We have office lobbies, hospitals and campuses asking for a proper coffee bar that runs with no staff. I want a closed robotic coffee kiosk: people order on a screen, pay by card only, watch something happen, and collect a lidded hot or iced drink made from fresh beans or powders. Plan on 300 a year. It has to fit a space 1,200 mm wide, 950 deep and 2,100 high, weigh no more than 320 kg dry, and run from one 220 V socket at 3,300 W. Water comes from a G3/4 tap.

Cups and lids are fixed by contract. The 16 oz paper cup is 90 mm over the rim, 60 at the base and 135 high, and nests 6 to 8.5 apart. The sip lid is 95 over the lip and nests 3 to 5 apart; it can need 100 N to press on. Whatever handles the cup should carry 1 kg. Stock for at least 150 drinks between visits, please. Espresso water is at 9 bar, and hot pressure parts must stand 12. Pick-up and payment must lie between 400 and 1,200 mm above the floor, so that a seated customer can reach them. Nobody may reach moving machinery, and nothing powered that a customer can touch may push harder than 75 N. It mustn't tip on a 10 degree slope with its doors open.

Works cost should stay under about US$8,000. We're set up like any vending-machine builder: sheet metal, presses, welding, paint, machining and assembly in house, with suppliers for castings, extrusions, plastics, rubber, glass, gears, harnesses and circuit boards.

## Design

**What one drink demands**

1. **Load cases.** The carrier takes 1 kg, but pressing on the lid governs: 100 N plus about 20 N for the cup and lift parts. The other cases are 12 bar in the boiler, a heavy open door, and a hand in the hatch.

**Getting one cup to six places**

2. **A Cartesian carrier.** Cup drop, ice, nozzles, lid drop, lid press and hatch can't share one spot, because the cup store alone is 316 mm across. The stations span 650 mm sideways and 200 mm in depth, and the cup lifts 120 mm.
   - A small robot arm would do it, but would take a large share of the US$8,000.
   - A turntable with stations 650 apart sweeps 650 + 90 = 740 mm. With 65 for the doors and about 140 for electrics, that fills 945 of the 950 allowed, before a card terminal stands out in front.
   - Three rails with belts and a screw are cheap and flat.

3. **Floors by wetness.** Bins, filter and cooling unit stand on the base at 110 mm. The carrier runs on a deck at 600, under a shelf at 1,000 that holds the dispensers. Above the shelf, a bulkhead 440 mm behind the glass parts the drink units from boiler, pump and valves. The lower door opens only the level below the deck.

4. **A steel skin.** The cabinet is folded DC01 steel, 1.2 to 2.5 mm, welded and powder-coated. Stainless throughout would cost more for no gain in dry places, so 304 is kept mainly for parts that get wet. Press tools wouldn't pay at 300 a year.

**Carrying and pressing**

5. **Traverse.** Two blocks run on a 15 mm rail. About 5.5 kg at 1 m/s² needs 6 N, plus perhaps 10 N of drag; the 1.2 N m stepper gives 80 N through a belt that moves 60 mm a turn. At the press the cup is 315 mm in front of this rail: 100 N × 0.315 m = 31.5 N m, against roughly 70 N m for each block. The rail's M3 screws have less in hand: with every second hole empty, 31,500 / 7.5 = 4.2 kN would fall on the two or three nearest, so every hole has its screw.

6. **Reach.** A 12 mm aluminium beam carries a 12 mm rail. About 3 kg needs some 11 N with drag; the motor gives 30 N. Pressing puts 12 N m of pitch and 8 N m of roll on the block, which is good for about 36 N m each way. At the beam's bolts, with 20 mm taken off for counterbores, 30,300 N mm / (68 × 12² / 6) = 19 MPa.

7. **Lift.** A screw of 4 mm lead needs 120 N and has 150 N, 280 N at most. It stands directly behind the cup, 100 mm away, so pressing loads its block with 10 N m. A 30 kg load cell under the cup weighs doses and stops the press. There is no brake: 20 N × 4 / 2π = 13 N mm even without friction, just under the motor's detent of about 15 N mm.

8. **Jaws.** Two acetal levers close by spring: 8 N × 35 / 84 = 3.3 N at the cup, gentle on paper. One cam on a 0.5 N m gearmotor opens them.

**Cups and lids**

9. **Five columns on a turret.** One column of 150 cups would be 149 × 8.5 + 135 = 1,402 mm high, more than the 990 mm between the cup table and the height limit. Forty cups stand 467 mm high, so five tubes hold 200. Sliding them takes about 27 N × 0.3 × 0.1 m = 0.8 N m; the motor gives 3. Four geared cams release one cup a turn, with 1 N m available.

10. **Lids.** A racked slide with two wedge knives parts off the lowest lid with 60 N. Pressing has its own station, so the separator never sees the 100 N. The lid tube is 750 mm long and ends some 65 mm below the roof's front lip, too close to load from above. So its front half is cut away above 500 mm, which leaves 315 mm to bring in a sleeve of lids.

**The hatch**

11. **Shutter.** A polycarbonate shutter weighs about 3 N. Its worm gearmotor is rated at 0.5 N m × 2π / 0.06 m = 52 N and could push harder, but is limited to 40 N, and holds it shut without power. It closes at 50 mm/s, half the speed at which it opens. A light grid watches the opening. A plate on the carrier closes the liner behind the presented cup, and an interlock stops the stepper drivers whenever the shutter is off its seat.

**Heat within 3,300 W**

12. **A small boiler.** It holds about 1 litre and has a 2,700 W heater, which rests while the grinder runs. At 12 bar the 89 × 2 mm shell carries 1.2 × 42.5 / 2 = 26 MPa. The 12 mm ends carry about 1.24 × 1.2 × 42.5² / 12² = 19 MPa away from their holes. Cold water for iced drinks branches off ahead of the boiler.

**Making**

- Cabinet and doors: laser-cut and folded, with bend reliefs. Threads are clinch nuts or studs, since the sheet is too thin to tap. Louvred rear covers come from the turret punch.
- Drip tray, ice and grounds chutes, hatch liner and boiler: 304 sheet, tube and turned ends, welded and passivated.
- Carrier plates, hubs and dispenser bases: 6061, routed, milled or turned, then anodised.
- Spacers, posts and hinge pins: turned 303. The jaw cam is milled.
- Jaws, cup pan and lid slide: machined acetal. The acetal ring gear and brass pinions are hobbed.
- Canisters, spouts, mixer bowls and release cams: moulded, 600 to 1,200 a year. Hopper and grounds funnel are moulded too, as seamless washable hollows. All need draft.
- Press pad: moulded silicone. Cup and lid tubes: sawn acrylic, the lid tube's front routed open.
- Bought: glass, screen, computer, card terminal, grinder, brewer, ice maker, condensing unit, pump, valves, motors, rails, belts, bearings, supplies and sensors.

**Cables and hoses**

- Two energy chains serve the carrier, and a loop beside the hinges serves the upper door.
- Cables cross the wet shelf in sealed entries 25 mm high.
- Hoses from the brewer and mixers fall all the way, so they run empty. Drains end over the waste bucket.

**Assembly and service**

1. Press in the clinch parts, weld and paint the cabinet; fit hinges, castors, feet and cooling unit.
2. Fit the water circuit and test it for leaks.
3. Build the carrier on the bench and bolt it to the deck.
4. Fit dispensers, then brewer, grinder, mixers, canisters and ice maker.
5. Slide in the electrical tray and connect it.
6. Hang the finished doors, set the seams at the hinge lugs, teach the stations, test the earthing and close the back.

Canisters, spouts, bowls, press pad and brewer come off without tools.

**Check against the brief**

- Space: met; 1,053 wide over the locks, 847 deep from card terminal to cord gland and about 905 with the cord's bend, 1,860 high.
- Mass, 320 kg: budgeted at 280 kg; to be weighed.
- 220 V, 3,300 W: to be tested. Heater and ice unit take 3,000 W, which leaves 300 W for everything else. Screen, computer, terminal and lamps take 79 of them, pump and both mixers 120; steppers, valves and the supplies' losses must be added up before release.
- G3/4 water: met, by the inlet valve's G3/4 thread.
- Contract cups and lids: sized for both nesting ranges; to be tested.
- 1 kg carried: met by the forces above. 100 N pressed: to be tested; motors, blocks and rail screws suffice, but pad and deck give. With 3 kg of carrier hanging 0.23 m out, the traverse rail's screws take (31.5 + 6.9) / 7.5 / 4 = 1.3 kN each, against some 2.3 kN at yield; in every second hole, two would take 2.6 kN each. The reach rail's 8 / 6 = 1.3 kN of roll falls on two screws; in every third hole it would fall on one.
- 150 drinks: cups met, with 200. Lids met, with 150 at the widest nesting: 149 × 5 = 745 mm in a tube of 750, where 500 would hold about 100. The top 50 stand 250 mm high on a 95 mm base behind the open front, and tip only past about 20 degrees; that the separator's strokes don't shake them out is to be tested. Beans and powder: to be tested with the recipes. Waste: not shown; a full bucket stops sales, and its 18 L allow 120 ml a drink for rinsing, drips and melt water, which are to be added up.
- 9 bar: the pump's bypass is set there; to be tested at the brewer. 12 bar: the boiler's walls hold, with 26 MPa in the shell and about 3 × 19 = 57 beside the holes in its ends, against some 145 at yield for hot 304. Its welds are to be proof-tested; fittings, hoses, valves and brewer need their makers' ratings.
- Seated reach: met; hatch 690 to 908 mm, terminal 1,071 to 1,167.
- Something to watch: to be tested; a smoked window leaves 462 × 116 mm clear in front of the carrier. The closed cabinet is dark, so a 12 V lamp on the door, just above the window, lights the carrier from in front; it takes 4 of the watts left over.
- No reach to machinery: guard, grid and interlock are in place; to be tested with probes.
- 75 N: to be tested; the limit gives 40 N, ample for a 3 N shutter, plus its weight. That leaves 32 N for the motor's momentum at the first touch and for the spread of motor and worm; a limit of 60 N would leave 12. At half speed the motor brings a quarter of the energy to that touch, but closing takes 220 / 50 = 4.4 s, which makes each sale about 2 s longer.
- 10 degree slope: estimated to tip at 12 with both doors open; to be tested.
- US$8,000: not costed; bought parts need prices, and our own work its hours, before release. The Cartesian carrier, painted steel and tool-free sheet work serve it.

Weak spots still open: the screen starts at 1,301 mm, above seated reach, so it is also to show a code that a phone can read from a seat, and the order comes in through the computer's modem; without a phone, those customers need someone's help, and no staff are there. Either the card terminal's display must take orders too, or the buyer must say who helps; we have no answer yet. If one release cam jams alone, the drive's 2 N m puts 2 / 0.012 = 167 N on its teeth, which may strip them: 167 / (6 × 0.34) = 82 MPa at the root is more than acetal's 65 or so. The release motor's 0.8 A limit must come down, or the cams need stronger teeth, once the force that parts two cups is measured.

design.py (build123d, millimetres) builds the pieces and their assembly, and ends with product, the parts list, where each made piece names the folder of its shop programs. Its other words: bodies: what moves as one, the first standing still; joins: how the copies of a body hold; joints: a tree, each at 0 in the pose drawn; stops: copies that meet at the end of a range; couples: gears, screws, belts and cables; followers: pushed along until they touch; springs: their two ends; cables: drawn only; order: each copy with the way it comes from, and how far; show: about six seconds of the product at work; pushed: stays until it is moved on; yearly: how many are made in a year; spec: the ratings, loads, sizes and flows of such a product; drives: what moves each axis; tools: tool points with their payload. Part 1 of 6:

FILE: design.py
import math
from collections import namedtuple

from build123d import *


RIGHT, LEFT, BACK, FRONT, UP, DOWN = (Vector(v) for v in ((1, 0, 0), (-1, 0, 0), (0, 1, 0), (0, -1, 0), (0, 0, 1), (0, 0, -1)))
SIDES = (-1, 1)
CUT = Mode.SUBTRACT


def facing(point, way, x=None):
    """A place at point whose z points along way."""
    return Plane(point, x_dir=x or (BACK if abs(Vector(way).X) > 0.9 else RIGHT), z_dir=way).location


def spots(place, points, z=0):
    """Points (x, y) of a place, z above it."""
    return [(place * Pos(x, y, z)).position for x, y in points]


def grid(xs, ys):
    return [(x, y) for x in xs for y in ys]


def square(pitch):
    return grid((-pitch / 2, pitch / 2), (-pitch / 2, pitch / 2))


def polar(r, angle):
    return r * math.cos(math.radians(angle)), r * math.sin(math.radians(angle))


def ring_of(r, count, start=0):
    return [polar(r, start + 360 * k / count) for k in range(count)]


def row(pitch, count):
    return [pitch * (k - (count - 1) / 2) for k in range(count)]


# ---------------------------------------------------------------- the front
WIDTH, HEIGHT, CORNER = 1050, 1860, 50
DEPTH, SKIRT = 800, 80  # depth and height of the skirt above the floor
HALF = WIDTH / 2
GLASS, SEAM, UPPER_SEAM, LOWER_SEAM = 4, 2, 1002, 606
Opening = namedtuple("Opening", "x z w h r")
SCREEN = Opening(69, 1496, 694, 390, 15)
BEAN_WINDOW = Opening(-402, 1535, 130, 308, 10)
HATCH = Opening(-307, 799, 148, 218, 10)
LOW_WINDOW = Opening(115, 759, 486, 140, 10)
TERMINAL = Opening(HATCH.x, 1119, 138, 96, 8)
SIGN = Opening(0, 1770, 270, 44, 5)  # lit through the print of the glass
TERMINAL_PROUD, MASK_TOP, PANE_GAP, PANE_LEDGE = 30, 1488, 1.2, 12
TERMINAL_DISPLAY = Opening(-31, 1, 46, 58, 1)  # from the terminal's middle
TERMINAL_FASCIA, TERMINAL_SEAM = Opening(-12, 4, 104, 80, 5), 0.6
TERMINAL_LEAD, TERMINAL_SCREWS = (-48, 34), (-35, 35)
RECEIPT_AT, RECEIPT_TEETH = Vector(-311, 0, 1176), 10
BEAN_PANE_T, MASK_T, RECEIPT_T, HATCH_FRAME_T = 5, 0.5, 1, 4
REVEAL, REVEAL_PLAY = 30, 0.5  # the bean window's reveal: its depth from the front, and how far its walls stand outside the window
PANE_RIM, REVEAL_FLANGE, LAMP_TAB = 8, 22, 18  # all behind the glass
BEAN_LAMP_SIZE, BEAN_LAMP_PROUD = (60, 28, 12), 4  # it looks out from behind the reveal's left wall

# ---------------------------------------------------------------- cabinet and doors: all
SKIN, DOOR_SHEET, PLATE, HEAVY, LUG, THICK = 1.2, 1.5, 2, 2.5, 4, 6
DOOR_BACK, CABINET_FRONT = 60, 65
REAR = DEPTH - SKIN - PLATE
INNER = HALF - SKIN
DOOR_IN = GLASS + DOOR_SHEET
BASE, DECK, SHELF, EAVES = 110, 600, 1000, 1790
LIP, POST_FACE, POST_SIDE = 30, 35, 30
BULKHEAD = 440
BULKHEAD_BACK = BULKHEAD + PLATE
REAR_OPENING, COVER = (940, 740), (980, 780)
COVER_HEIGHTS = (600, 1410)
COVER_SCREWS, COVER_EARTH = grid((-480, 480), row(220, 4)), (450, 90)
LOUVRE = (100, 16, 8)  # length, width, height
LOUVRE_XS, LOUVRE_PITCH, LOUVRE_ROWS, LOUVRE_FIELDS = row(115, 7), 28, 6, (-265, 265)
VENT, VENT_XS, FLOOR_VENTS, REAR_VENTS = 8, row(16, 22), ((200, 320), (340, 460)), (120, 200)  # the condenser's air: in through the floor, out at the back
GASKET_X, GASKET_T, GASKET_L, GASKETS, DOOR_STOPS, DOOR_STOP_W = -512, 7, 370, (170, 620, 1040, 1415), (560, 1000), 19
HINGE = (515, 49)
HINGE_PIN, HINGE_NOSE, BUSH_SEAT, PIN_TOP, PIN_GRIP, KEEPER_T = 8, 7, 10, 2 * LUG + 1.5, 0.04, 1
HINGE_LUG_T, HINGE_SCREWS, HINGE_HOLE = 12, ((-19.5, 0), (-7, 0)), 7  # the lugs shift 1 each way on the post, to line up the pins and set the seams
STAY_X, STAY_DOOR_Y, STAY_FRAME_Y, STAY_ANGLE = 115, 30, 84, 88
LOWER_HINGES, UPPER_HINGES = (160, 520), (700, 1250, 1720)
LOCK_Y, LOCK_HEIGHTS, LOCK_SCREWS, LOCK_LENGTH = 32, (400, 1150), ((0, -20), (0, 20)), 23
FLOOR_MIDDLE, CASTOR, FOOT = 430, (400, 305), (470, 330)  # from the middle of the floor
CASTORS, FEET = (grid((-x, x), (FLOOR_MIDDLE - y, FLOOR_MIDDLE + y)) for x, y in (CASTOR, FOOT))
FOOT_FACE, STEM = BASE - HEAVY - THICK, 25
WEEP = (-480, 478)  # a leak leaves the shelf here and falls through the deck into the grounds bin
WAY, ENTRY_H = 70, 25  # cable ways in the sheets; those in the shelf have sealed entries with a collar
COOLING_WAY = (474, 672)  # beside the electrical tray, which slides out past the lines
DECK_WAYS = {"mains": (-380, 742), "water": (-475, 620), "carrier": (150, 745), "cooling": COOLING_WAY}
SHELF_WAYS = {"signals": (455, 752), "drinks": (-70, 752), "mains": (-170, 752), "water": (-475, 620), "cooling": COOLING_WAY}
BULKHEAD_WAYS = {"front": (455, 1060), "bench": (-156, 1050), "grinder": (-475, 1340), "brewer": (-325, 1180)}

# ---------------------------------------------------------------- standard parts
PITCH = {3: 0.5, 4: 0.7, 5: 0.8, 12: 1.75}
CLEARANCE = {3: 3.4, 4: 4.5, 5: 5.5, 12: 13}
CAP_HEAD = {3: 5.5, 4: 7, 5: 8.5}
HEX_KEY = {3: 2, 4: 2.5, 5: 3}
NUT = {3: (5.5, 2.4), 4: (7, 3.2), 5: (8, 4.7), 8: (13, 6.8), 12: (18, 10.8)}
CLINCH_NUT = {3: (4.2, 6.3, 1.5), 4: (5.4, 7.9, 2), 5: (6.4, 8.7, 2)}  # shank, body, height
CLINCH_HOLES = (4, *(shank for shank, _, _ in CLINCH_NUT.values()))  # for studs, standoffs and nuts
WASHER_T, MAGNET = 1, (6, 3)
EYE_T, EYE_L, TIE_FLOOR, TIE_H = 0.8, 14, 2, 6
Stepper = namedtuple("Stepper", "side length pilot shaft holes screw")
NEMA23 = Stepper(57, 56, 38.1, 8, 47.14, 5)  # NEMA 23 face
NEMA17 = Stepper(42, 40, 22, 5, 31, 3)  # NEMA 17 face
NEMA17_LONG = NEMA17._replace(length=48, shaft=8)
STEPPER_SHAFT, FLAT = 24, 0.5
Guide = namedtuple("Guide", "w h pitch height block_w block_l holes depth")
MGN15 = Guide(15, 10, 40, 16, 32, 60, 25, 4)  # MGN15H rail and block
MGN12 = Guide(12, 8, 25, 13, 27, 46, 20, 3.5)  # MGN12H rail and block
RAIL_SINK = 4.5
WORM_HOLES, WORM_SHAFT, WORM_BORE, WORM_REACH = grid((-14, 14), (-14, 26)), 8, 8.02, 20  # 5840 worm gearmotor
B685, B6802, SEAT_GRIP = (5, 11, 5), (15, 24, 5), 0.01
BUFFER, BUFFER_HEIGHT, SENSOR_HEIGHT, SENSOR_EYE, DOWEL, DOWEL_SLIP, LEAD_IN = 16, 10, 7, 5, (4, 16), 4.05, 0.5
MODULE, BACKLASH, GEAR_FACE = 1, 0.15, 6

# ---------------------------------------------------------------- belt drives: HTD 3M, 9 wide, on 20 teeth
PULLEY_D, PULLEY_FLANGE, PULLEY_HUB, CHEEK, BELT_W, BELT_T, BELT_LEAD = 18, 21.5, 8, 1.5, 9, 1.2, 60
BELT_LOW = 3  # above the plate that carries it
ANVIL, CLAMP_L, CLAMP_T, CLAMP_SCREWS = 3, 30, 4, ((-4, 0), (4, 0))
CLAMP_RISE = 8.5  # from the belt's edge to the clamp screws
CARRIAGE_EDGE = 20
BELT_OFFSET = CARRIAGE_EDGE + ANVIL + BELT_T + PULLEY_D / 2
TENSIONER_W, TENSIONER_T, TENSIONER_NOSE, TENSIONER_TAIL, TENSIONER_LOCK, TAKE_UP = 16, 8, 16, 30, 20, 3
SHUTTER_LOCKS = (12, 24)  # the shutter's tensioner is set from behind, by two screws in one slot
JACK_WALL, IDLER_SPACER, SPACER_BORE, IDLER_BORE = 7, 2.5, 5.1, 9
JACK_FACE = TENSIONER_NOSE + TAKE_UP + JACK_WALL

# ---------------------------------------------------------------- cup carrier: all
TRAVERSE, REACH, LIFT = 650, 200, 120  # between the outermost stations
OVERTRAVEL = 4  # beyond them to each buffer, so that every station can be taught
AXIS_1_TO_2, AXIS_2_TO_3, AXIS_3_TO_CUP = 60, 80, 100
CUP_RIM, CUP_BASE, CUP_HEIGHT, CUP_ROLL = 90, 60, 135, 3  # 16 oz cup, stacked 6 to 8.5 apart
CUP = Vector(HATCH.x + TRAVERSE, 330, 695)  # the middle of its base
SLAB = 12
BED = Vector(CUP.X + AXIS_2_TO_3 - TRAVERSE / 2, 490, DECK + SLAB)  # under the middle of the traverse rail
BLOCK_SPACING = 80
X_RAIL = TRAVERSE + 2 * OVERTRAVEL + BLOCK_SPACING + MGN15.block_l
X_MOTOR, X_IDLER = -428, 388  # belt 1692 long
BED_ENDS, BED_EDGES = (-460, X_IDLER + JACK_FACE), (-36, 66)
BED_SCREWS = grid((-370, -125, 125, 370), (-27, 57))
X_SENSORS = (-TRAVERSE / 2, TRAVERSE / 2 - 20)
CARRIAGE = BED + (TRAVERSE / 2, 0, MGN15.height)
BEAM = Vector(CARRIAGE.X, 350, BED.Z + MGN15.h / 2 + AXIS_1_TO_2 - MGN12.h / 2)  # under the middle of the reach rail
CARRIAGE_T, PEDESTAL_W, PEDESTAL_SCREWS, PEDESTAL_DOWELS = 10, 44, grid((-15, 15), (-12, 12)), ((-15, 0), (15, 0))
Y_RAIL = REACH + 2 * OVERTRAVEL + MGN12.block_l
Y_MOTOR, Y_IDLER = 215, -130  # belt 750 long
BEAM_EDGES, BEAM_ENDS = (-30, 58), (Y_IDLER - JACK_FACE, 280)
SLEDGE = BEAM + (0, REACH / 2, MGN12.height)
SCREW_AXIS = Vector(CUP.X, CUP.Y + AXIS_3_TO_CUP, SLEDGE.Z)  # on the lift motor's face
BRACKET_T, BRACKET_SIDE, BRACKET_FRONT, BRACKET_BACK, JAW_DECK = 3, 25, 42, 114, 70  # from the cup's base
FLAG_END, FLAG_EDGES = 131, (40, 56)  # on the bracket's web, before the lift's sensor
GUARD_Y, GUARD_T, GUARD_HALF, GUARD_EDGES, GUARD_NOTCH, GUARD_STEP = 60, 1.5, 80, (-20, 155), 83, (46, -6)  # behind the cup; it shuts the hatch's liner
GUARD_TAB, GUARD_SCREWS = (80, (20, 60)), ((72, 28), (72, 52))
COLUMN_T, COLUMN_EDGES, COLUMN_TOP, COLUMN_SINK, COLUMN_SCREWS = 10, (-18, 34), 908, 2, (-10, 26)
Z_RAIL = LIFT + 2 * OVERTRAVEL + MGN12.block_l
LIFT_BLOCK = Vector(CUP.X + BRACKET_SIDE, SCREW_AXIS.Y, 742)
COLUMN = Vector(LIFT_BLOCK.X + MGN12.height, SCREW_AXIS.Y, SLEDGE.Z + SLAB - COLUMN_SINK)
CAP_T, LEAD, NUT_HOLES = 8, 4, ((-8, 0), (8, 0))
CELL, CELL_ENDS, CELL_FREE, CELL_FIXED = 12, (-12, 68), (-7.5, 7.5), (48.5, 63.5)
PAN_T, PAN_RIM, PAN_MOUTH = 5, 20, 80  # a funnel that seats the falling cup
JAW_T, JAW_PIVOT, JAW_POST, JAW_PLAY, JAW_WIDTH, JAW_GRIP = 9.6, (14, 84), (27, 49), 0.2, 12, 37.2  # the jaws close on the cup's wall
JAW_CAM, JAW_CAM_Y, JAW_CAM_RISE, JAW_MOTOR_HOLES = (24, 15), 62, 2, ((0, -8.5), (0, 8.5))
PIVOT_D, PIVOT_BORE, PIVOT_M, PIVOT_THREAD, PIVOT_HEAD, PIVOT_HOLE = 6, 6.1, 5, 9.5, (10, 4.5), 5.05  # ISO 7379 shoulder screw 6 x 10
JAW_CAM_BORE, SPRING_RISE = 4.02, 6.5
JAW_SPRING = dict(wire=0.8, outer=7, active_coils=29, free_length=35, fitted_length=2 * JAW_POST[0] - 3)

CHAIN_H, CHAIN_LOOP, CHAIN_WIDTHS, CHAIN_END, CHAIN_FLOOR, CHAIN_SCREWS = 12, 72, (37, 27), 30, 2, ((-8, 0), (8, 0))
X_CHAIN, TROUGH_ENDS, TROUGH_SCREW = Vector(115, 602, DECK + SKIN), (-300, 135), -290  # under the middle of its fixed end
Y_CHAIN, CHAIN_SHELF_ENDS, CHAIN_SHELF_SCREWS = Vector(BEAM.X + BEAM_EDGES[1] + 17.5, 365, 655), (205, 555), (440, 540)
CHAIN_ARM_Y, CHAIN_ARM_SCREWS, CHAIN_BENDS = 444, (750, 775), (90, 317)

# ---------------------------------------------------------------- shutter: behind the hatch
SHUTTER_TRAVEL, SHUTTER_W, SHUTTER_H, SHUTTER_T = 220, 184, 240, 4
SHUTTER = Vector(HATCH.x, 10.5, HATCH.z - SHUTTER_H / 2)
GUIDE_IN, GUIDE_W, GUIDE_T, GUIDE_ENDS, GUIDE_STUD = 84, 21, 14, (670, 1260), 99
GUIDE_BACK = DOOR_IN + GUIDE_T
LINER_STUDS, DRIVE_STUDS = (700, 880), (945, 1235)
LINER_BACK, LINER_FLOOR, LINER_ROOF, LINER_LIP, LINER_HOLE = 185, 668, 912, 10, 5.5
DRIVE_WEB, DRIVE_X, SHUTTER_IDLER, SHUTTER_MOTOR = 50, HATCH.x + 10, 945, 1233  # belt 636 long
LUG_W, LUG_DEPTH, LUG_WING, LUG_EYE, SHUTTER_SCREWS = 20, 30, (-26, 25), -20, grid((-8,), (-8, 8))  # the wing passes before the sensor and the interlock
SOFT_EDGE, BAFFLE_EDGE, GRID_Y, GRID_HALF = 8, 848, 31, 104
SHUTTER_LUG = Vector(DRIVE_X - BELT_OFFSET + CARRIAGE_EDGE - LUG_W / 2, SHUTTER.Y + SHUTTER_T, 978)

COLUMNS, TURRET_R, TUBE_D, TUBE_WALL, TUBE_L, DISC_R, DISC_T = 5, 100, 100, 2, 300, 158, 6  # a stack of 40 cups goes in between tube and roof
TURRET = Vector(CUP.X, CUP.Y - TURRET_R, 1110)  # on the table
TABLE_HALF, TABLE_FOOT, TABLE_ENDS, TABLE_SCREWS = 141, 20, (-140, 185), grid((-152, 152), (-115, 160))
HOUSING_T, HUB_TOP, HUB_FLANGE, HUB_SPIGOT, HUB_SCREWS, HUB_ACCESS = 12, 30, 72, 24, ring_of(21, 3, 90), 8.5
SPINDLE_D, SPINDLE_WALL, SPINDLE_TOP = 18, 1.2, 530
INDEX_R, STEADY, STEADY_SCREWS = 40, TURRET + (0, 0, SPINDLE_TOP + 2), grid((-45, 45), (17,))
DROP_HOLE, RING_TEETH, CAM_TEETH, PINION_TEETH, RING_BORE = 96, 112, 24, 30, 102
CAM_R, PINION_R = MODULE * (RING_TEETH + CAM_TEETH) / 2, MODULE * (RING_TEETH + PINION_TEETH) / 2
CAM_ANGLES, CAM_REACH, CAM_POST, CAM_POST_L, GEAR_PLAY = (45, 135, 225, 315), 25.5, 15, 26, 0.2
CAM_LEDGE, CAM_LEDGE_ARC, CAM_TOP = (15, 17.5), (80, 230), CAM_POST_L - 2 * GEAR_PLAY  # the cup is at 180, and a turn brings the greater angles to it
CAM_BLADE, CAM_BLADE_ARC, CAM_NOSE = (21.5, 24.5), (233, 437), (0.6, 30)  # the nose's thickness and arc
CAM_RAMP, CAM_RAMP_ARC, CAM_RAMP_WALL = 7.5, 154, 2.5  # it falls from the blade to this height, and drives the lowest cup 13 down
CAM_BORE = [(0, 0), (CAM_POST + 0.3, 0), (CAM_POST + 0.7, CAM_TOP), (0, CAM_TOP)]
DROPPER_T, RELEASE_SENSOR = 6, Vector(polar(CAM_R, CAM_ANGLES[1])) + polar(CAM_REACH + 4.5, CAM_ANGLES[2])  # its eye lies under a cam's rim, and sees the ramp's low end
DROPPER = Vector(CUP.X, CUP.Y, TURRET.Z - PLATE - CAM_POST_L)  # on its base
PINION_HUB, PINION_L = 20, 13
LID = Vector(75, 175, SHELF)
# for 90 mm sip lids, 95 across the lip and 91 across the skirt, nested 3 to 5 apart
LID_STROKE, LID_PASS, LID_LEDGE, SLIDE_T, SLIDE_HALF, SLIDE_ENDS, SLIDE_PLAY, LID_TUBE_L = 40, 97, 92, 8, 72, (-60, 100), 0.1, 750
LID_MOUTH = 500  # above this height the lid tube is open in front, to be loaded under the roof's lip
LID_POSTS, LID_POST, LID_POST_L, BRIDGE_T, LEDGE_T = grid((-62, 62), (-30, 30)), 8, 16, 6, 6.5
SLIDE_FLOAT = 0.5  # each side of the far posts: room for the acetal to grow, while the posts beside the rack guide it
LID_CHUTE, LID_CHUTE_L = LID_PASS + 5, 40
KNIFE, KNIFE_W, KNIFE_TIP, KNIFE_FOOT, KNIFE_WEDGE, KNIFE_HEEL, KNIFE_HOLES = 6, 8, 0.5, 3, (15, 35), 54, (68, 92)
KNIFE_XS = row(LID_LEDGE + KNIFE_W, 2)
KNIFE_SCREWS = grid(KNIFE_XS, KNIFE_HOLES)
RACK_GAPS = [MODULE * math.pi * (k + 0.5) for k in range(-4, 17)]
LID_PINION = SLIDE_HALF + MODULE * PINION_TEETH / 2
PRESS, PRESS_DROP, PRESS_SCREWS, PRESS_PAD = Vector(-45, LID.Y, SHELF - PLATE), 21, grid((-35, 35), (-74, 74)), (96, 45)
PAD_TOP, PAD_WALL, PAD_LIP, PAD_NIBS, NIB, NIB_BARB, NIB_L = 60, 4, 5, ring_of(16, 3, 90), 5, 0.7, 4  # the lip bears on the lid's outer bead only

# ---------------------------------------------------------------- drinks: all
GRINDER = Vector(BEAN_WINDOW.x, 240, 1265)
GRINDER_H, GRINDER_FOOT, GRINDER_SCREWS, GRINDER_SPOUT = 180, 10, ring_of(62, 4, 45), 125
HOPPER_NECK, HOPPER_NECK_L, HOPPER_WALL = 54, 18, 2.5
HOPPER = [(0, 58, 58, 0, 28), (75, 144, 224, -52, 14), (280, 152, 232, -52, 18)]  # height, width, depth, middle, radius
HOPPER_BORE, HOPPER_KNEE = HOPPER_NECK - 2 * HOPPER_WALL, (7, 6)  # the round between floor and walls, outside and inside
GATE_W, GATE_T, GATE_Z, GATE_TRAVEL, GATE_BLOCK, GATE_BLOCK_H, COLLAR_H, GATE_MAGNET = 54, 1.5, 4, 52, 66, 6, 26, (20, -25)
COLLAR_W, COLLAR_SCREWS, NECK_PIN_Z = 82, grid((-34, 34), (-22, 22)), COLLAR_H - HOPPER_NECK_L / 2
GATE_STOP = GATE_BLOCK / 2 + GATE_TRAVEL + CAP_HEAD[3] / 2
BREWER = Vector(-425, BULKHEAD, 1125)
BREWER_FOOT, BREWER_SCREWS, BREWER_MOTOR_SCREWS = 6, ((-62, 58), (80, -14)), grid((-44, 44), (-24, 70))
BENCH_TOP, APRON, BENCH_EDGES = 1320, 205, (-310, -2)
MIXER_X, CANISTER_PITCH = -156, 80
CANISTER_XS, MIXER_XS = [MIXER_X + x for x in row(CANISTER_PITCH, 4)], [MIXER_X + x for x in row(2 * CANISTER_PITCH, 2)]
CANISTER = [(-16, 34, 198, -103, 4), (14, 36, 199, -103, 4), (60, 62, 200, -103, 6), (340, 72, 210, -103, 11)]
CANISTER_WALL, CANISTER_BACK, AUGER_D, AUGER_Z, OUTLET_END, BOSS_END, SPOUT_AIM = 2, 408, 20, BENCH_TOP + 16, -232, 6.5, 28
MOUTH_PLAY = 0.8  # of a lid on its mouth; it clears what the mould's gate leaves on a canister's rim
CANISTER_GUIDES, RETAINER_LIP = [(x + side * 20, CANISTER_BACK - 20) for x in CANISTER_XS for side in SIDES], 8  # a canister is lifted over the lip by hand
BUSH_ENDS, AUGER_JOURNAL, AUGER_PITCH, AUGER_R, AUGER_WIRE, AUGER_COIL = (25.5, 43), 12, 25, 7.5, 3, (45.5, 218)  # from the motor's face
DOG_TEETH, DOG_RADII, DOG_TOOTH, DOG_FACES = 6, (8, 12.5), (3, 7, 9), (12, 22.5)  # a tooth's width, flank and point; the halves float 1 on each other
AGITATOR, AGITATOR_TEETH, AGITATOR_R, AGITATOR_AXLE = (-111, 67), 15, 66, (6, 65)
MIXER_Z, MIXER_SCREWS, MIXER_SEAT, FUNNEL_Y, FUNNEL_D, FUNNEL_H, BOWL_OUTLET = 1170, ((-32, 0), (32, 0)), 44, -58, 110, 110, (-45, 20)
SEAL, SEAL_Z, SEAL_GROOVE = (40, 2), 10, (40.6, 2.7)  # the bowl's O-ring, squeezed by a fifth
JET, JET_TIP, JET_TAIL, JET_THREAD = (40, 98), 30, 22, (8, 1.25)  # through the funnel's wall under the rim, off centre so that the water swirls
STEAM_Z, STEAM_D, SOCKET_HOLE, SOCKET_TAIL, EXTRACTOR_INLETS = 99, 16, 20, 30, ((-25, 0), (25, 0))
JETS, STEAM_WAYS = [(x + JET[0], MIXER_Z + JET[1]) for x in MIXER_XS], [(x, MIXER_Z + STEAM_Z) for x in MIXER_XS]
COVER_STUDS, COVER_MOUTH = [(MIXER_X, MIXER_Z + z) for z in (30, 60)], (157, 64)
RETAINER_SCREWS = [(x, BENCH_TOP - 14) for x in MIXER_XS]
NOZZLES, NOZZLE_SCREWS, NOZZLE_WAY, NOZZLE_ENDS = Vector(MIXER_X, 150, SHELF), ((-30, 0), (30, 0)), 42, (-40, 25)
NOZZLE, NOZZLE_HOLES = (10, 1), ((-12, -5), (12, -5))  # for the mixers' 8 x 12 silicone hoses, stretched by a quarter
SMALL_NOZZLE, SMALL_NOZZLE_HOLES = (5, 0.8), ((0, -15), (12, 11), (-12, 11))  # espresso, hot and cold water, for 4 x 6 hoses
ICE, ICE_CHUTE, ICE_CHUTE_ENDS, ICE_SCREWS = Vector(110, CUP.Y, SHELF), 60, (-40, 240), ((-42, 0), (42, 0))
GROUNDS, GROUNDS_CHUTE, GROUNDS_CHUTE_ENDS = Vector(-455, 382, DECK), 102, (-4, 360)
CATCH_MOUTH, CATCH_WALL, CATCH_SPIGOT, CATCH_PLAY = (86, 111, 159, 25.5, 14), 2, (97, 10), 1.5
ICE_MAKER, ICE_MAKER_SCREWS = Vector(ICE.X, 610, SHELF), grid((-110, 110), (-135, 135))
CONDENSER, CONDENSER_SCREWS = Vector(115, 640, BASE), grid((-195, 195), (-130, 130))
BOILER, BOILER_D, BOILER_L, BOILER_END, BOILER_PAD, BOILER_SCREWS = Vector(-250, 620, SHELF), 89, 180, 12, 5, ring_of(30, 3, 90)
BOILER_PORTS, THERMOSTAT_AT, HEATER_THREAD, PORT_THREAD = ((-30, 0), (30, 0), (0, -30)), (0, 30), (24, 1.5), (10, 1)  # ports: in, out, relief
DIP_TUBE = (12, 160)  # takes the cold water to the bottom
DRAIN, TRAY_EDGES, TRAY_ENDS, TRAY_RIM, TRAY_FALL, GUTTER, DRAIN_D = Vector(-100, 240, DECK), (-390, 470), (95, 405), 32, 16, 50, 30
GROUNDS_BIN = Vector(-398, 350, BASE)

PANEL, PANEL_HALF, PANEL_TOP, PANEL_SCREWS = 660, 430, 952, [(x, 640) for x in row(230, 4)]
CANOPY = (745, PANEL_TOP + 7)  # the edge of the tray's roof, which sheds drips down the tray's blank side
PANEL_BACK = PANEL + PLATE
PANEL_WAY = (-20, 655)
BOARD, BOARD_T, BOARD_HOLE, BOARD_SCREWS, STANDOFF, STANDOFF_SHANK = (190, 130), 1.6, 3.2, grid((-90, 0, 90), (-60, 60)), 10, 4.2
BOARDS = [facing((x, PANEL + STANDOFF, 865), BACK, LEFT) for x in (295, 80)]
PLUG_ROW = 47  # keyed plugs stand in a row along each long edge: name and poles; each pin-out has a series and a pole count of its own
MOTION_PLUGS = (
    {"release": 2, "turret": 2, "lid": 6, "lid sensor": 3, "release sensor": 3, "turret sensor": 3, "cup beam": 3, "shutter": 6, "shutter sensor": 3, "interlock": 4, "light grid": 3, "computer": 3},
    {"power": 2, "lift step": 4, "reach step": 4, "traverse step": 4, "traverse sensors": 4, "reach sensor": 3, "lift sensor": 3, "jaw": 8, "load cell": 5, "bus": 3})
DRINK_PLUGS = (
    {"doser 1": 2, "doser 2": 2, "doser 3": 2, "doser 4": 2, "fan": 2, "level": 2, "flow": 3, "mixer 1": 2, "valves": 5, "mixer 2": 2, "brewer": 4, "heat sensor": 2, "pump": 3},
    {"bus": 3, "power": 2, "inlet valve": 2, "waste": 5, "relays": 4, "boiler relay": 2, "leak": 3, "cold valve": 2, "extractor": 2})
APRON_HOLES, APRON_WAY = [(MIXER_X + x, 1066) for x, _ in SMALL_NOZZLE_HOLES[1:]], 16
EAR = 2
Unit = namedtuple("Unit", "place span")  # a bought unit on two ears, span apart
UNITS = {
    "24 V supply": Unit(facing((-303, PANEL_BACK, 880), BACK, LEFT), 229),
    "12 V supply": Unit(facing((-100, PANEL_BACK, 880), BACK, LEFT), 143),
    "breaker": Unit(facing((-390, PANEL_BACK, 720), BACK, UP), 99),
    "noise filter": Unit(facing((-320, PANEL_BACK, 720), BACK, UP), 84),
    "contactor": Unit(facing((-250, PANEL_BACK, 720), BACK, UP), 90),
    "boiler relay": Unit(facing((-180, PANEL_BACK, 720), BACK, UP), 84),
    "terminals": Unit(facing((-110, PANEL_BACK, 720), BACK, UP), 114),
    "traverse driver": Unit(facing((90, PANEL_BACK, 705), BACK, UP), 124),
    "reach driver": Unit(facing((210, PANEL_BACK, 705), BACK, UP), 124),
    "lift driver": Unit(facing((330, PANEL_BACK, 705), BACK, UP), 124),
    "air break": Unit(facing((-410, BULKHEAD_BACK, 1600), BACK, LEFT), 154),
    "flow meter": Unit(facing((-380, BULKHEAD_BACK, 1370), BACK, LEFT), 58),
    "valve block": Unit(facing((-156, BULKHEAD_BACK, 1170), BACK, LEFT), 154),
    "cold valve": Unit(facing((-285, BULKHEAD_BACK, 1075), BACK, LEFT), 58),
    "extractor": Unit(facing((MIXER_X, BULKHEAD_BACK, 1250), BACK, LEFT), 124),
    "fan": Unit(facing((-156, BULKHEAD_BACK, 1720), BACK, LEFT), 134),
    "leak sensor": Unit(facing((-350, 560, SHELF), UP), 44),
    "waste sensor": Unit(facing((DRAIN.X + 70, DRAIN.Y - 60, DECK - PLATE), DOWN), 44),
    "pump": Unit(facing((-370, 720, SHELF), UP), 84),
    "water filter": Unit(facing((-300, 640, BASE), UP), 124),
    "inlet valve": Unit(facing((-200, REAR, 170), FRONT), 56),
    "power inlet": Unit(facing((-360, REAR, 170), FRONT), 134),
    "door switch": Unit(facing((-505, 130, SHELF), UP, FRONT), 50),
}
ON_PANEL, ON_BULKHEAD, ON_REAR = ([name for name, unit in UNITS.items() if abs(unit.place.position.Y - y) < 1] for y in (PANEL_BACK, BULKHEAD_BACK, REAR))
ON_STUDS = [*ON_REAR, "waste sensor"]
SUPPLY_WIDTHS = {"24 V supply": 115, "12 V supply": 97}


def plug_places(rows):
    return {name: (x, side * PLUG_ROW) for side, plugs in zip((1, -1), rows) for name, x in zip(plugs, row(170 / (len(plugs) - 1), len(plugs)))}


COMPUTER = Unit(facing((200, DOOR_IN, 1130), BACK, LEFT), 194)
SIGN_LAMP = Unit(facing((SIGN.x, DOOR_IN, SIGN.z), BACK, LEFT), 314)
CARRIER_LAMP_SIZE = (20, 12)  # width and height; it shines on the carrier from above the low window
CARRIER_LAMP = Unit(facing((LOW_WINDOW.x, DOOR_IN, LOW_WINDOW.z + LOW_WINDOW.h / 2 + 20), BACK, LEFT), 314)
BEAN_LAMP = Unit(facing((BEAN_WINDOW.x - BEAN_WINDOW.w / 2 + BEAN_LAMP_PROUD - BEAN_LAMP_SIZE[1] / 2, REVEAL, BEAN_WINDOW.z), BACK, UP), BEAN_LAMP_SIZE[0] + 14)
SCREEN_BODY, SCREEN_STUDS, SCREEN_HOLE = (716, 412, 46), grid((-300, 0, 300), (-215, 215)), 6  # the screen floats on its studs until it is centred in the glass

# ---------------------------------------------------------------- places
X_MOTOR_AT = Pos(BED + (X_MOTOR, BELT_OFFSET, -SLAB))
Y_MOTOR_AT = Pos(BEAM + (BELT_OFFSET, Y_MOTOR, -SLAB))
SHUTTER_MOTOR_AT = facing((DRIVE_X, DRIVE_WEB + PLATE, SHUTTER_MOTOR), FRONT, LEFT)
TURRET_MOTOR_AT = facing(TURRET - (0, 0, PLATE), UP, LEFT)
RELEASE_MOTOR_AT = facing(DROPPER + (PINION_R, 0, -DROPPER_T), UP, LEFT)
LID_MOTOR_AT = facing(LID + (LID_PINION, 0, LID_POST_L + BRIDGE_T), DOWN, LEFT)
DOSERS_AT = [facing((x, BULKHEAD_BACK, AUGER_Z), FRONT) for x in CANISTER_XS]
MIXERS_AT = [facing((x, APRON, MIXER_Z), FRONT) for x in MIXER_XS]
BREWER_AT, BREWER_MOTOR_AT = facing(BREWER, FRONT), facing(BREWER + (0, PLATE, 0), FRONT)
JAW_MOTOR_AT = Pos(CUP + (0, JAW_CAM_Y, JAW_DECK - BRACKET_T))
JAW_CAM_AT = Pos(CUP + (0, JAW_CAM_Y, JAW_DECK + JAW_CAM_RISE)) * Rot(0, 0, 90)
JAW_PIVOTS = [CUP + (side * JAW_PIVOT[0], JAW_PIVOT[1], JAW_DECK) for side in SIDES]
JAW_POSTS = [CUP + (side * JAW_POST[0], JAW_POST[1], JAW_DECK + JAW_PLAY + JAW_T + SPRING_RISE) for side in SIDES]
IDLERS_AT = [facing(BED + (X_IDLER, BELT_OFFSET, 0), UP), facing(BEAM + (BELT_OFFSET, Y_IDLER, 0), UP, FRONT), facing((DRIVE_X, DRIVE_WEB - TENSIONER_T, SHUTTER_IDLER), FRONT, DOWN)]
BELT_SPANS = (X_IDLER - X_MOTOR, Y_MOTOR - Y_IDLER, SHUTTER_MOTOR - SHUTTER_IDLER)
PULLEY_LOW = BELT_LOW - CHEEK - PULLEY_HUB
PULLEYS_AT = [idler * Pos(-span, 0, PULLEY_LOW) * Rot(0, 0, turn) for idler, span, turn in zip(IDLERS_AT, BELT_SPANS, (0, 90, -90))]
CLAMP_LEVEL = BELT_LOW + BELT_W + CLAMP_RISE
CLAMPS_AT = [
    facing((CARRIAGE.X, BED.Y + CARRIAGE_EDGE, BED.Z + CLAMP_LEVEL), BACK, LEFT),
    facing((BEAM.X + CARRIAGE_EDGE, SLEDGE.Y, BEAM.Z + CLAMP_LEVEL), RIGHT, BACK),
    facing((SHUTTER_LUG.X + LUG_W / 2, DRIVE_WEB - TENSIONER_T - CLAMP_LEVEL, SHUTTER_LUG.Z), RIGHT, UP),
]
X_RAIL_AT, Y_RAIL_AT = facing(BED, UP), facing(BEAM, UP, BACK)
Z_RAIL_AT = facing((COLUMN.X, COLUMN.Y, LIFT_BLOCK.Z + LIFT / 2), LEFT, UP)
X_BLOCKS_AT = [X_RAIL_AT * Pos(TRAVERSE / 2 + side * BLOCK_SPACING / 2, 0) for side in SIDES]
Y_BLOCK_AT, Z_BLOCK_AT = Y_RAIL_AT * Pos(REACH / 2, 0), Z_RAIL_AT * Pos(-LIFT / 2, 0)
X_RAIL_HOLES, Y_RAIL_HOLES, Z_RAIL_HOLES = grid(row(MGN15.pitch, 20), (0,)), grid(row(MGN12.pitch, 10), (0,)), grid(row(MGN12.pitch, 7), (0,))
BUFFERS_AT = {
    "traverse": [X_RAIL_AT * Pos(side * (X_RAIL + BUFFER) / 2, -11) for side in SIDES],
    "reach": [Y_RAIL_AT * Pos(side * (Y_RAIL + BUFFER) / 2, 0) for side in SIDES],
    "lift": [Z_RAIL_AT * Pos(side * (Z_RAIL + BUFFER) / 2, 0) for side in SIDES],
    "shutter": [facing((SHUTTER_LUG.X - 3, DRIVE_WEB, SHUTTER_LUG.Z + SHUTTER_TRAVEL / 2 + side * (SHUTTER_TRAVEL + CLAMP_L + BUFFER) / 2), FRONT) for side in SIDES],
}
SENSORS_AT = {
    "traverse": [X_RAIL_AT * Pos(x, -25) for x in X_SENSORS],
    "reach": [Y_RAIL_AT * Pos(REACH / 2, 22) * Rot(0, 0, 180)],
    "lift": [facing((COLUMN.X, COLUMN.Y + 24, LIFT_BLOCK.Z), LEFT, DOWN)],
    "shutter": [facing((SHUTTER_LUG.X + LUG_EYE, DRIVE_WEB, SHUTTER_LUG.Z + SHUTTER_TRAVEL + CLAMP_L / 2), FRONT, DOWN)],
    "turret": [facing(TURRET + (-INDEX_R, -SENSOR_EYE, 0), UP, BACK)],
    "release": [facing(DROPPER + RELEASE_SENSOR, UP, Vector(polar(1, CAM_ANGLES[0])))],
}
END_SENSORS_AT = {  # these look out of their end: at the lid slide, across the cup's fall, down on the open jaw, at the bin and the bucket
    "shelf": [facing((LID.X - 45, LID.Y + 112, SHELF), UP, FRONT), *(facing((CUP.X + side * 70, CUP.Y, SHELF), UP, RIGHT * -side) for side in SIDES)],
    "jaw": [facing(CUP + (JAW_PIVOT[0] + JAW_WIDTH / 2 + 2, GUARD_Y + GUARD_T, GUARD_NOTCH + 11), BACK, DOWN)],
    "base": [facing((place.X, place.Y + 152, BASE), UP, FRONT) for place in (GROUNDS_BIN, DRAIN)],
}
INTERLOCKS_AT = {"shutter": [facing((SHUTTER_LUG.X + LUG_EYE, DRIVE_WEB, SHUTTER_LUG.Z), FRONT, DOWN)]}
SMALL_PARTS = {"Buffer": BUFFERS_AT, "Sensor": SENSORS_AT, "End sensor": END_SENSORS_AT, "Interlock": INTERLOCKS_AT}
CHAIN_ENDS_AT = {  # the chain leaves each end along its x
    "deck": facing(X_CHAIN, UP, LEFT), "beam": facing((BEAM.X + 27, X_CHAIN.Y, BEAM.Z), UP, LEFT),
    "shelf": facing(Y_CHAIN, UP, FRONT), "arm": facing((Y_CHAIN.X, CHAIN_ARM_Y, Y_CHAIN.Z + CHAIN_LOOP), UP, FRONT),
}
HINGES_AT = [Pos(*HINGE, z) for z in LOWER_HINGES + UPPER_HINGES]
HINGE_SEATS_AT = [place * facing((0, CABINET_FRONT + HEAVY - HINGE[1], LUG - HINGE_LUG_T / 2), BACK) for place in HINGES_AT]
CATCH_AT = Pos(GROUNDS + (0, 0, GROUNDS_CHUTE_ENDS[1])) * Rot(0, 0, -90)
COLLAR_AT = Pos(GRINDER + (0, 0, GRINDER_H))
GATE_AT = COLLAR_AT * Pos(0, 0, GATE_Z)
CAMS_AT = [Pos(DROPPER) * Rot(0, 0, angle) * Pos(CAM_R, 0, GEAR_PLAY) for angle in CAM_ANGLES]
PINIONS_AT = [RELEASE_MOTOR_AT * Pos(0, 0, DROPPER_T + GEAR_PLAY), LID_MOTOR_AT * Pos(0, 0, WORM_REACH) * Rot(180, 0, 0)]
LOCKS_AT = [facing((-HALF + DOOR_SHEET, LOCK_Y, z), RIGHT) for z in LOCK_HEIGHTS]
COVERS_AT = [facing((0, REAR + PLATE, z), BACK, LEFT) for z in COVER_HEIGHTS]
REVEAL_AT = Pos(BEAN_WINDOW.x, 0, BEAN_WINDOW.z)
SCREEN_AT, TERMINAL_AT = facing((SCREEN.x, DOOR_IN, SCREEN.z), BACK, LEFT), facing((TERMINAL.x, 0, TERMINAL.z), FRONT)
GROMMETS_AT = [
    *(facing((x, y, DECK), UP) for x, y in DECK_WAYS.values()),
    *(facing((x, BULKHEAD_BACK, z), BACK) for x, z in BULKHEAD_WAYS.values()),
    facing((PANEL_WAY[0], PANEL_BACK, PANEL_WAY[1]), BACK),
]
ENTRIES_AT = [facing((x, y, SHELF), UP) for x, y in SHELF_WAYS.values()]
JETS_AT, SOCKETS_AT, HOSE_GROMMETS_AT = ([facing((x, APRON, z), FRONT) for x, z in holes] for holes in (JETS, STEAM_WAYS, APRON_HOLES))
KEEPERS_AT = [Pos(*HINGE, z + PIN_TOP) for z in (LOWER_HINGES[1], UPPER_HINGES[0])]  # a washer on one pin of each door keeps it from being lifted off
TIES_AT = {  # the cables are tied down before the lift's loop and the door's
    "column": facing((COLUMN.X + COLUMN_T / 2, COLUMN.Y + COLUMN_EDGES[1], 790), BACK, UP), "door": facing((490, DOOR_IN, 1205), BACK),
}
Tag = namedtuple("Tag", "sheet t body place")  # an eye on a clinch stud of its own
EARTHS = {
    "cabinet earth": Tag("Rear frame-1", PLATE, "frame", facing((-455, REAR, 170), FRONT, DOWN)),
    "base earth": Tag("Base-1", HEAVY, "frame", facing((440, 200, BASE), UP, FRONT)),
    "tray earth": Tag("Electrical tray-1", PLATE, "frame", facing((-60, PANEL_BACK, 740), BACK, UP)),
    **{f"cover {n} earth": Tag(f"Rear cover-{n}", SKIN, "frame", place * facing((*COVER_EARTH, 0), DOWN, LEFT)) for n, place in enumerate(COVERS_AT, 1)},
    "lower door earth": Tag("Lower door-1", DOOR_SHEET, "lower door", facing((440, DOOR_IN, 260), BACK, DOWN)),
    "upper door earth": Tag("Upper door-1", DOOR_SHEET, "upper door", facing((400, DOOR_IN, 1130), BACK, UP)),
}
STAYS = {
    "lower door stay": Tag("Lower door-1", DOOR_SHEET, "lower door", facing((STAY_X, STAY_DOOR_Y, SKIRT + DOOR_SHEET), UP)),
    "base stay": Tag("Base-1", HEAVY, "frame", facing((STAY_X, STAY_FRAME_Y, BASE), UP)),
    "upper door stay": Tag("Upper door-1", DOOR_SHEET, "upper door", facing((STAY_X, STAY_DOOR_Y, LOWER_SEAM + SEAM / 2 + DOOR_SHEET), UP)),
    "deck stay": Tag("Deck-1", PLATE, "frame", facing((STAY_X, STAY_FRAME_Y, DECK), UP)),
}
BOILER_FOOT = BOILER + (0, 0, BOILER_PAD)
BOILER_TOP = BOILER_FOOT + (0, 0, BOILER_L + 2 * BOILER_END)

# ---------------------------------------------------------------- fasteners: kind, thread, length, body, where the heads face, the points under them
# Set screws, and the screws of the carrier, the shutter drive, the dispensers and the motors, go in with food-grade threadlocker.
# None comes near polycarbonate or acrylic, which it cracks: those screws have a nylon patch and a wide washer, and take 0.8 N m (10 MPa).
Fixing = namedtuple("Fixing", "kind d length body way points")
HERE = Location()


def fixing(kind, d, length, body, places, points=((0, 0),), z=0, turned=False):
    places = places if isinstance(places, list) else [places]
    way = (places[0] * Pos(0, 0, -1 if turned else 1)).position - places[0].position
    return Fixing(kind, d, length, body, way, [p for place in places for p in spots(place, points, z)])


def ears(unit):
    return (-unit.span / 2, 0), (unit.span / 2, 0)


CAP, BUTTON, SUNK, BOLT, GRUB = "Cap screw", "Button screw", "Countersunk screw", "Hexagon screw", "Set screw"
STUD, HEX, NYLOC, CLINCH, PILLAR = "Stud", "Nut", "Lock nut", "Clinch nut", "Standoff"
KNURLED, WASHER, WIDE = "Knurled nut", "Washer", "Wide washer"
DOOR_FACE = facing((0, GLASS, 0), FRONT)
LINER_STUDS_AT, DRIVE_STUDS_AT = (grid((HATCH.x - GUIDE_STUD, HATCH.x + GUIDE_STUD), zs) for zs in (LINER_STUDS, DRIVE_STUDS))
AXES = ("traverse", "reach", "shutter")
BELT_BODIES = ("frame", "traverse", "upper door")
CARRIERS = dict(traverse="frame", reach="traverse", lift="reach", shutter="upper door", turret="frame", release="frame", shelf="frame", jaw="lift", base="frame")
FIXINGS = {
    "castors": fixing(HEX, 12, 0, "frame", HERE, CASTORS, BASE),
    "feet": fixing(HEX, 12, 0, "frame", HERE, FEET, BASE),
    "rear covers": fixing(BUTTON, 4, 6, "frame", COVERS_AT, COVER_SCREWS, SKIN),
    **{f"{door} lock studs": fixing(STUD, 4, 15, f"{door} door", place, LOCK_SCREWS, -DOOR_SHEET) for door, place in zip(("lower", "upper"), LOCKS_AT)},
    **{f"{door} lock": fixing(HEX, 4, 0, f"{door} door", place, LOCK_SCREWS, 8) for door, place in zip(("lower", "upper"), LOCKS_AT)},
    "keepers": fixing(BUTTON, 4, 8, "frame", KEEPERS_AT, z=KEEPER_T),
    "hinge washers": fixing(WASHER, 5, 0, "frame", HINGE_SEATS_AT, HINGE_SCREWS),
    "hinges": fixing(CAP, 5, 12, "frame", HINGE_SEATS_AT, HINGE_SCREWS, WASHER_T),
    "column tie": fixing(BUTTON, 4, 8, "reach", TIES_AT["column"], z=TIE_FLOOR),
    "trough": fixing(BUTTON, 4, 8, "frame", Pos(TROUGH_SCREW, X_CHAIN.Y, X_CHAIN.Z)),
    **{f"{key} chain end": fixing(BUTTON, 4, 8, body, place, CHAIN_SCREWS, CHAIN_FLOOR) for (key, place), body in zip(CHAIN_ENDS_AT.items(), ("frame", "traverse", "traverse", "reach"))},
    "chain shelf": fixing(BUTTON, 4, 8, "traverse", facing((BEAM.X + BEAM_EDGES[1], 0, BEAM.Z - SLAB / 2), RIGHT), grid(CHAIN_SHELF_SCREWS, (0,)), PLATE),
    "chain arm": fixing(BUTTON, 4, 10, "reach", facing((COLUMN.X + COLUMN_T, CHAIN_ARM_Y, 0), RIGHT), grid((0,), CHAIN_ARM_SCREWS), PLATE),
    "door tie studs": fixing(STUD, 4, 10, "upper door", TIES_AT["door"], z=-DOOR_SHEET),
    "door tie": fixing(HEX, 4, 0, "upper door", TIES_AT["door"], z=TIE_FLOOR),
    "guide studs": fixing(STUD, 4, 25, "upper door", DOOR_FACE, LINER_STUDS_AT + DRIVE_STUDS_AT, 0, True),
    "liner": fixing(HEX, 4, 0, "upper door", DOOR_FACE, LINER_STUDS_AT, GLASS - GUIDE_BACK - SKIN - EAR, True),
    "drive plate": fixing(HEX, 4, 0, "upper door", DOOR_FACE, DRIVE_STUDS_AT, GLASS - GUIDE_BACK - PLATE, True),
    "screen studs": fixing(STUD, 4, 10, "upper door", SCREEN_AT, SCREEN_STUDS, -DOOR_SHEET),
    "screen washers": fixing(WIDE, 4, 0, "upper door", SCREEN_AT, SCREEN_STUDS, EAR),
    "screen": fixing(HEX, 4, 0, "upper door", SCREEN_AT, SCREEN_STUDS, EAR + WASHER_T),
    "computer studs": fixing(STUD, 4, 10, "upper door", COMPUTER.place, ears(COMPUTER), -DOOR_SHEET),
    "computer": fixing(HEX, 4, 0, "upper door", COMPUTER.place, ears(COMPUTER), EAR),
    "sign studs": fixing(STUD, 4, 10, "upper door", SIGN_LAMP.place, ears(SIGN_LAMP), -DOOR_SHEET),
    "sign": fixing(HEX, 4, 0, "upper door", SIGN_LAMP.place, ears(SIGN_LAMP), EAR),
    "bean lamp studs": fixing(STUD, 4, 10, "upper door", BEAN_LAMP.place, ears(BEAN_LAMP), -SKIN),
    "bean lamp": fixing(HEX, 4, 0, "upper door", BEAN_LAMP.place, ears(BEAN_LAMP), EAR),
    "carrier lamp studs": fixing(STUD, 4, 10, "upper door", CARRIER_LAMP.place, ears(CARRIER_LAMP), -DOOR_SHEET),
    "carrier lamp": fixing(HEX, 4, 0, "upper door", CARRIER_LAMP.place, ears(CARRIER_LAMP), EAR),
    "terminal": fixing(BUTTON, 4, 12, "upper door", TERMINAL_AT, grid(TERMINAL_SCREWS, (0,)), -DOOR_IN, True),

    "shutter washers": fixing(WIDE, 4, 0, "shutter", facing(SHUTTER_LUG, FRONT), SHUTTER_SCREWS, SHUTTER_T),
    "shutter lug": fixing(BUTTON, 4, 12, "shutter", facing(SHUTTER_LUG, FRONT), SHUTTER_SCREWS, SHUTTER_T + WASHER_T),
    "shutter motor": fixing(BUTTON, 4, 8, "upper door", SHUTTER_MOTOR_AT, WORM_HOLES, PLATE),
    "bed": fixing(CAP, 5, 12, "frame", Pos(BED), BED_SCREWS, -5.5),
    "traverse motor": fixing(CAP, 5, 12, "frame", X_MOTOR_AT, square(NEMA23.holes), SLAB - 5.5),
    "traverse rail": fixing(CAP, 3, 12, "frame", X_RAIL_AT, X_RAIL_HOLES, MGN15.h - RAIL_SINK),
    "traverse blocks": fixing(CAP, 3, 10, "traverse", X_BLOCKS_AT, square(MGN15.holes), MGN15.height + CARRIAGE_T - 3.5),
    "beam": fixing(CAP, 5, 16, "traverse", Pos(CARRIAGE.X, CARRIAGE.Y, BEAM.Z), PEDESTAL_SCREWS, -5.5),
    "reach motor": fixing(CAP, 3, 12, "traverse", Y_MOTOR_AT, square(NEMA17.holes), SLAB - 3.5),
    "reach rail": fixing(CAP, 3, 10, "traverse", Y_RAIL_AT, Y_RAIL_HOLES, MGN12.h - RAIL_SINK),
    "reach block": fixing(CAP, 3, 12, "reach", Y_BLOCK_AT, square(MGN12.holes), MGN12.height + SLAB - 3),
    "column": fixing(CAP, 5, 20, "reach", Pos(COLUMN.X + COLUMN_T / 2, COLUMN.Y, SLEDGE.Z), grid((0,), COLUMN_SCREWS), 0, True),
    "lift motor": fixing(CAP, 3, 12, "reach", Pos(SCREW_AXIS), square(NEMA17.holes), SLAB - 3.5),
    "lift rail": fixing(CAP, 3, 10, "reach", Z_RAIL_AT, Z_RAIL_HOLES[::2], MGN12.h - RAIL_SINK),
    "lift block": fixing(BUTTON, 3, 6, "lift", Z_BLOCK_AT, square(MGN12.holes), MGN12.height + BRACKET_T),
    "lift cap": fixing(BUTTON, 4, 16, "reach", Pos(COLUMN.X + COLUMN_T / 2, COLUMN.Y, COLUMN_TOP), grid((0,), COLUMN_SCREWS), CAP_T),
    "lead nut": fixing(BUTTON, 3, 6, "lift", Pos(CUP + (0, AXIS_3_TO_CUP, JAW_DECK)), NUT_HOLES),
    "load cell": fixing(BUTTON, 4, 20, "lift", Pos(CUP), grid((0,), CELL_FIXED), -PAN_T - CELL, True),
    "load cell lock": fixing(NYLOC, 4, 0, "lift", Pos(CUP), grid((0,), CELL_FIXED), BRACKET_T - PAN_T),
    "guard": fixing(BUTTON, 3, 6, "lift", facing(CUP + (BRACKET_SIDE, 0, 0), RIGHT), GUARD_SCREWS, GUARD_T),
    "jaw pivot lock": fixing(NYLOC, PIVOT_M, 0, "lift", [Pos(point) for point in JAW_PIVOTS], z=-BRACKET_T, turned=True),
    "cup pan": fixing(SUNK, 4, 12, "lift", Pos(CUP), grid((0,), CELL_FREE)),
    "jaw motor": fixing(BUTTON, 3, 6, "lift", JAW_MOTOR_AT, JAW_MOTOR_HOLES, BRACKET_T),
    "jaw cam": fixing(GRUB, 3, 4, "jaw cam", JAW_CAM_AT * facing((2 - FLAT + 4, 0, 3.5), RIGHT)),
    "left spring post": fixing(BUTTON, 3, 20, "left jaw", Pos(JAW_POSTS[0]), z=4),
    "right spring post": fixing(BUTTON, 3, 20, "right jaw", Pos(JAW_POSTS[1]), z=4),
    "left post nut": fixing(HEX, 3, 0, "left jaw", Pos(JAW_POSTS[0]), z=-SPRING_RISE),
    "right post nut": fixing(HEX, 3, 0, "right jaw", Pos(JAW_POSTS[1]), z=-SPRING_RISE),
    "table": fixing(BUTTON, 4, 8, "frame", Pos(TURRET.X, TURRET.Y, SHELF), TABLE_SCREWS, PLATE),
    "turret motor": fixing(BUTTON, 4, 20, "frame", TURRET_MOTOR_AT, WORM_HOLES, PLATE + HOUSING_T),
    "turret hub": fixing(GRUB, 4, 5, "turret", TURRET_MOTOR_AT * facing((WORM_SHAFT / 2 - FLAT + 5, 0, WORM_REACH - 3), RIGHT)),
    "turret washers": fixing(WIDE, 4, 0, "turret", Pos(TURRET), HUB_SCREWS, HUB_TOP + DISC_T),
    "turret disc": fixing(BUTTON, 4, 12, "turret", Pos(TURRET), HUB_SCREWS, HUB_TOP + DISC_T + WASHER_T),
    "steady": fixing(BUTTON, 4, 8, "frame", facing((STEADY.X, BULKHEAD, STEADY.Z), FRONT), STEADY_SCREWS, PLATE),
    "steady post": fixing(BUTTON, 4, 35, "frame", Pos(STEADY), z=PLATE),
    "steady post lock": fixing(NYLOC, 4, 0, "frame", Pos(STEADY), z=-CAM_POST_L, turned=True),
    "cam studs": fixing(STUD, 4, 38, "frame", Pos(CUP.X, CUP.Y, TURRET.Z), ring_of(CAM_R, 4, CAM_ANGLES[0]), 0, True),
    "dropper": fixing(HEX, 4, 0, "frame", Pos(DROPPER), ring_of(CAM_R, 4, CAM_ANGLES[0]), -DROPPER_T, True),
    "release motor": fixing(SUNK, 4, 12, "frame", RELEASE_MOTOR_AT, WORM_HOLES, DROPPER_T),
    "release pinion": fixing(GRUB, 3, 4, "release motor", PINIONS_AT[0] * facing((WORM_SHAFT / 2 - FLAT + 4, 0, PINION_L - 3.5), RIGHT)),
    "lid motor": fixing(SUNK, 4, 12, "frame", LID_MOTOR_AT, WORM_HOLES, BRIDGE_T),
    "lid pinion": fixing(GRUB, 3, 4, "lid motor", PINIONS_AT[1] * facing((WORM_SHAFT / 2 - FLAT + 4, 0, PINION_L - 3.5), RIGHT)),
    "lid bridge": fixing(BUTTON, 4, 25, "frame", Pos(LID), LID_POSTS, LID_POST_L + BRIDGE_T - 2),
    "lid knife": fixing(BUTTON, 3, 8, "lid separator", Pos(LID), KNIFE_SCREWS, SLIDE_PLAY + SLIDE_T + KNIFE_FOOT),
    "press plate": fixing(BUTTON, 4, 8, "frame", Pos(PRESS), PRESS_SCREWS, -PLATE, True),
    "grinder": fixing(BUTTON, 4, 16, "frame", Pos(GRINDER), GRINDER_SCREWS, GRINDER_FOOT),
    "gate collar": fixing(SUNK, 4, 16, "frame", COLLAR_AT, COLLAR_SCREWS, turned=True),
    **{f"{name} neck": fixing(BUTTON, 4, 16, "frame", COLLAR_AT * facing(way * COLLAR_W / 2 + UP * NECK_PIN_Z, way)) for name, way in (("left", LEFT), ("right", RIGHT))},
    "gate stop": fixing(CAP, 3, 10, "hopper gate", GATE_AT, ((0, GATE_STOP),), turned=True),
    "gate stop lock": fixing(HEX, 3, 0, "hopper gate", GATE_AT, ((0, GATE_STOP),), GATE_T),
    "brewer studs": fixing(STUD, 4, 15, "frame", BREWER_AT, BREWER_SCREWS, -PLATE),
    "brewer": fixing(KNURLED, 4, 0, "frame", BREWER_AT, BREWER_SCREWS, BREWER_FOOT),
    "brewer motor": fixing(BUTTON, 4, 10, "frame", BREWER_MOTOR_AT, BREWER_MOTOR_SCREWS, -4, True),
    "doser motors": fixing(BUTTON, 4, 8, "frame", DOSERS_AT, WORM_HOLES[1::2], PLATE),
    "mixers": fixing(BUTTON, 4, 10, "frame", MIXERS_AT, MIXER_SCREWS, 4),
    "jets": fixing(HEX, JET_THREAD[0], 0, "frame", JETS_AT, z=-PLATE, turned=True),
    "retainer": fixing(BUTTON, 4, 8, "frame", facing((0, APRON, 0), FRONT), RETAINER_SCREWS, PLATE),
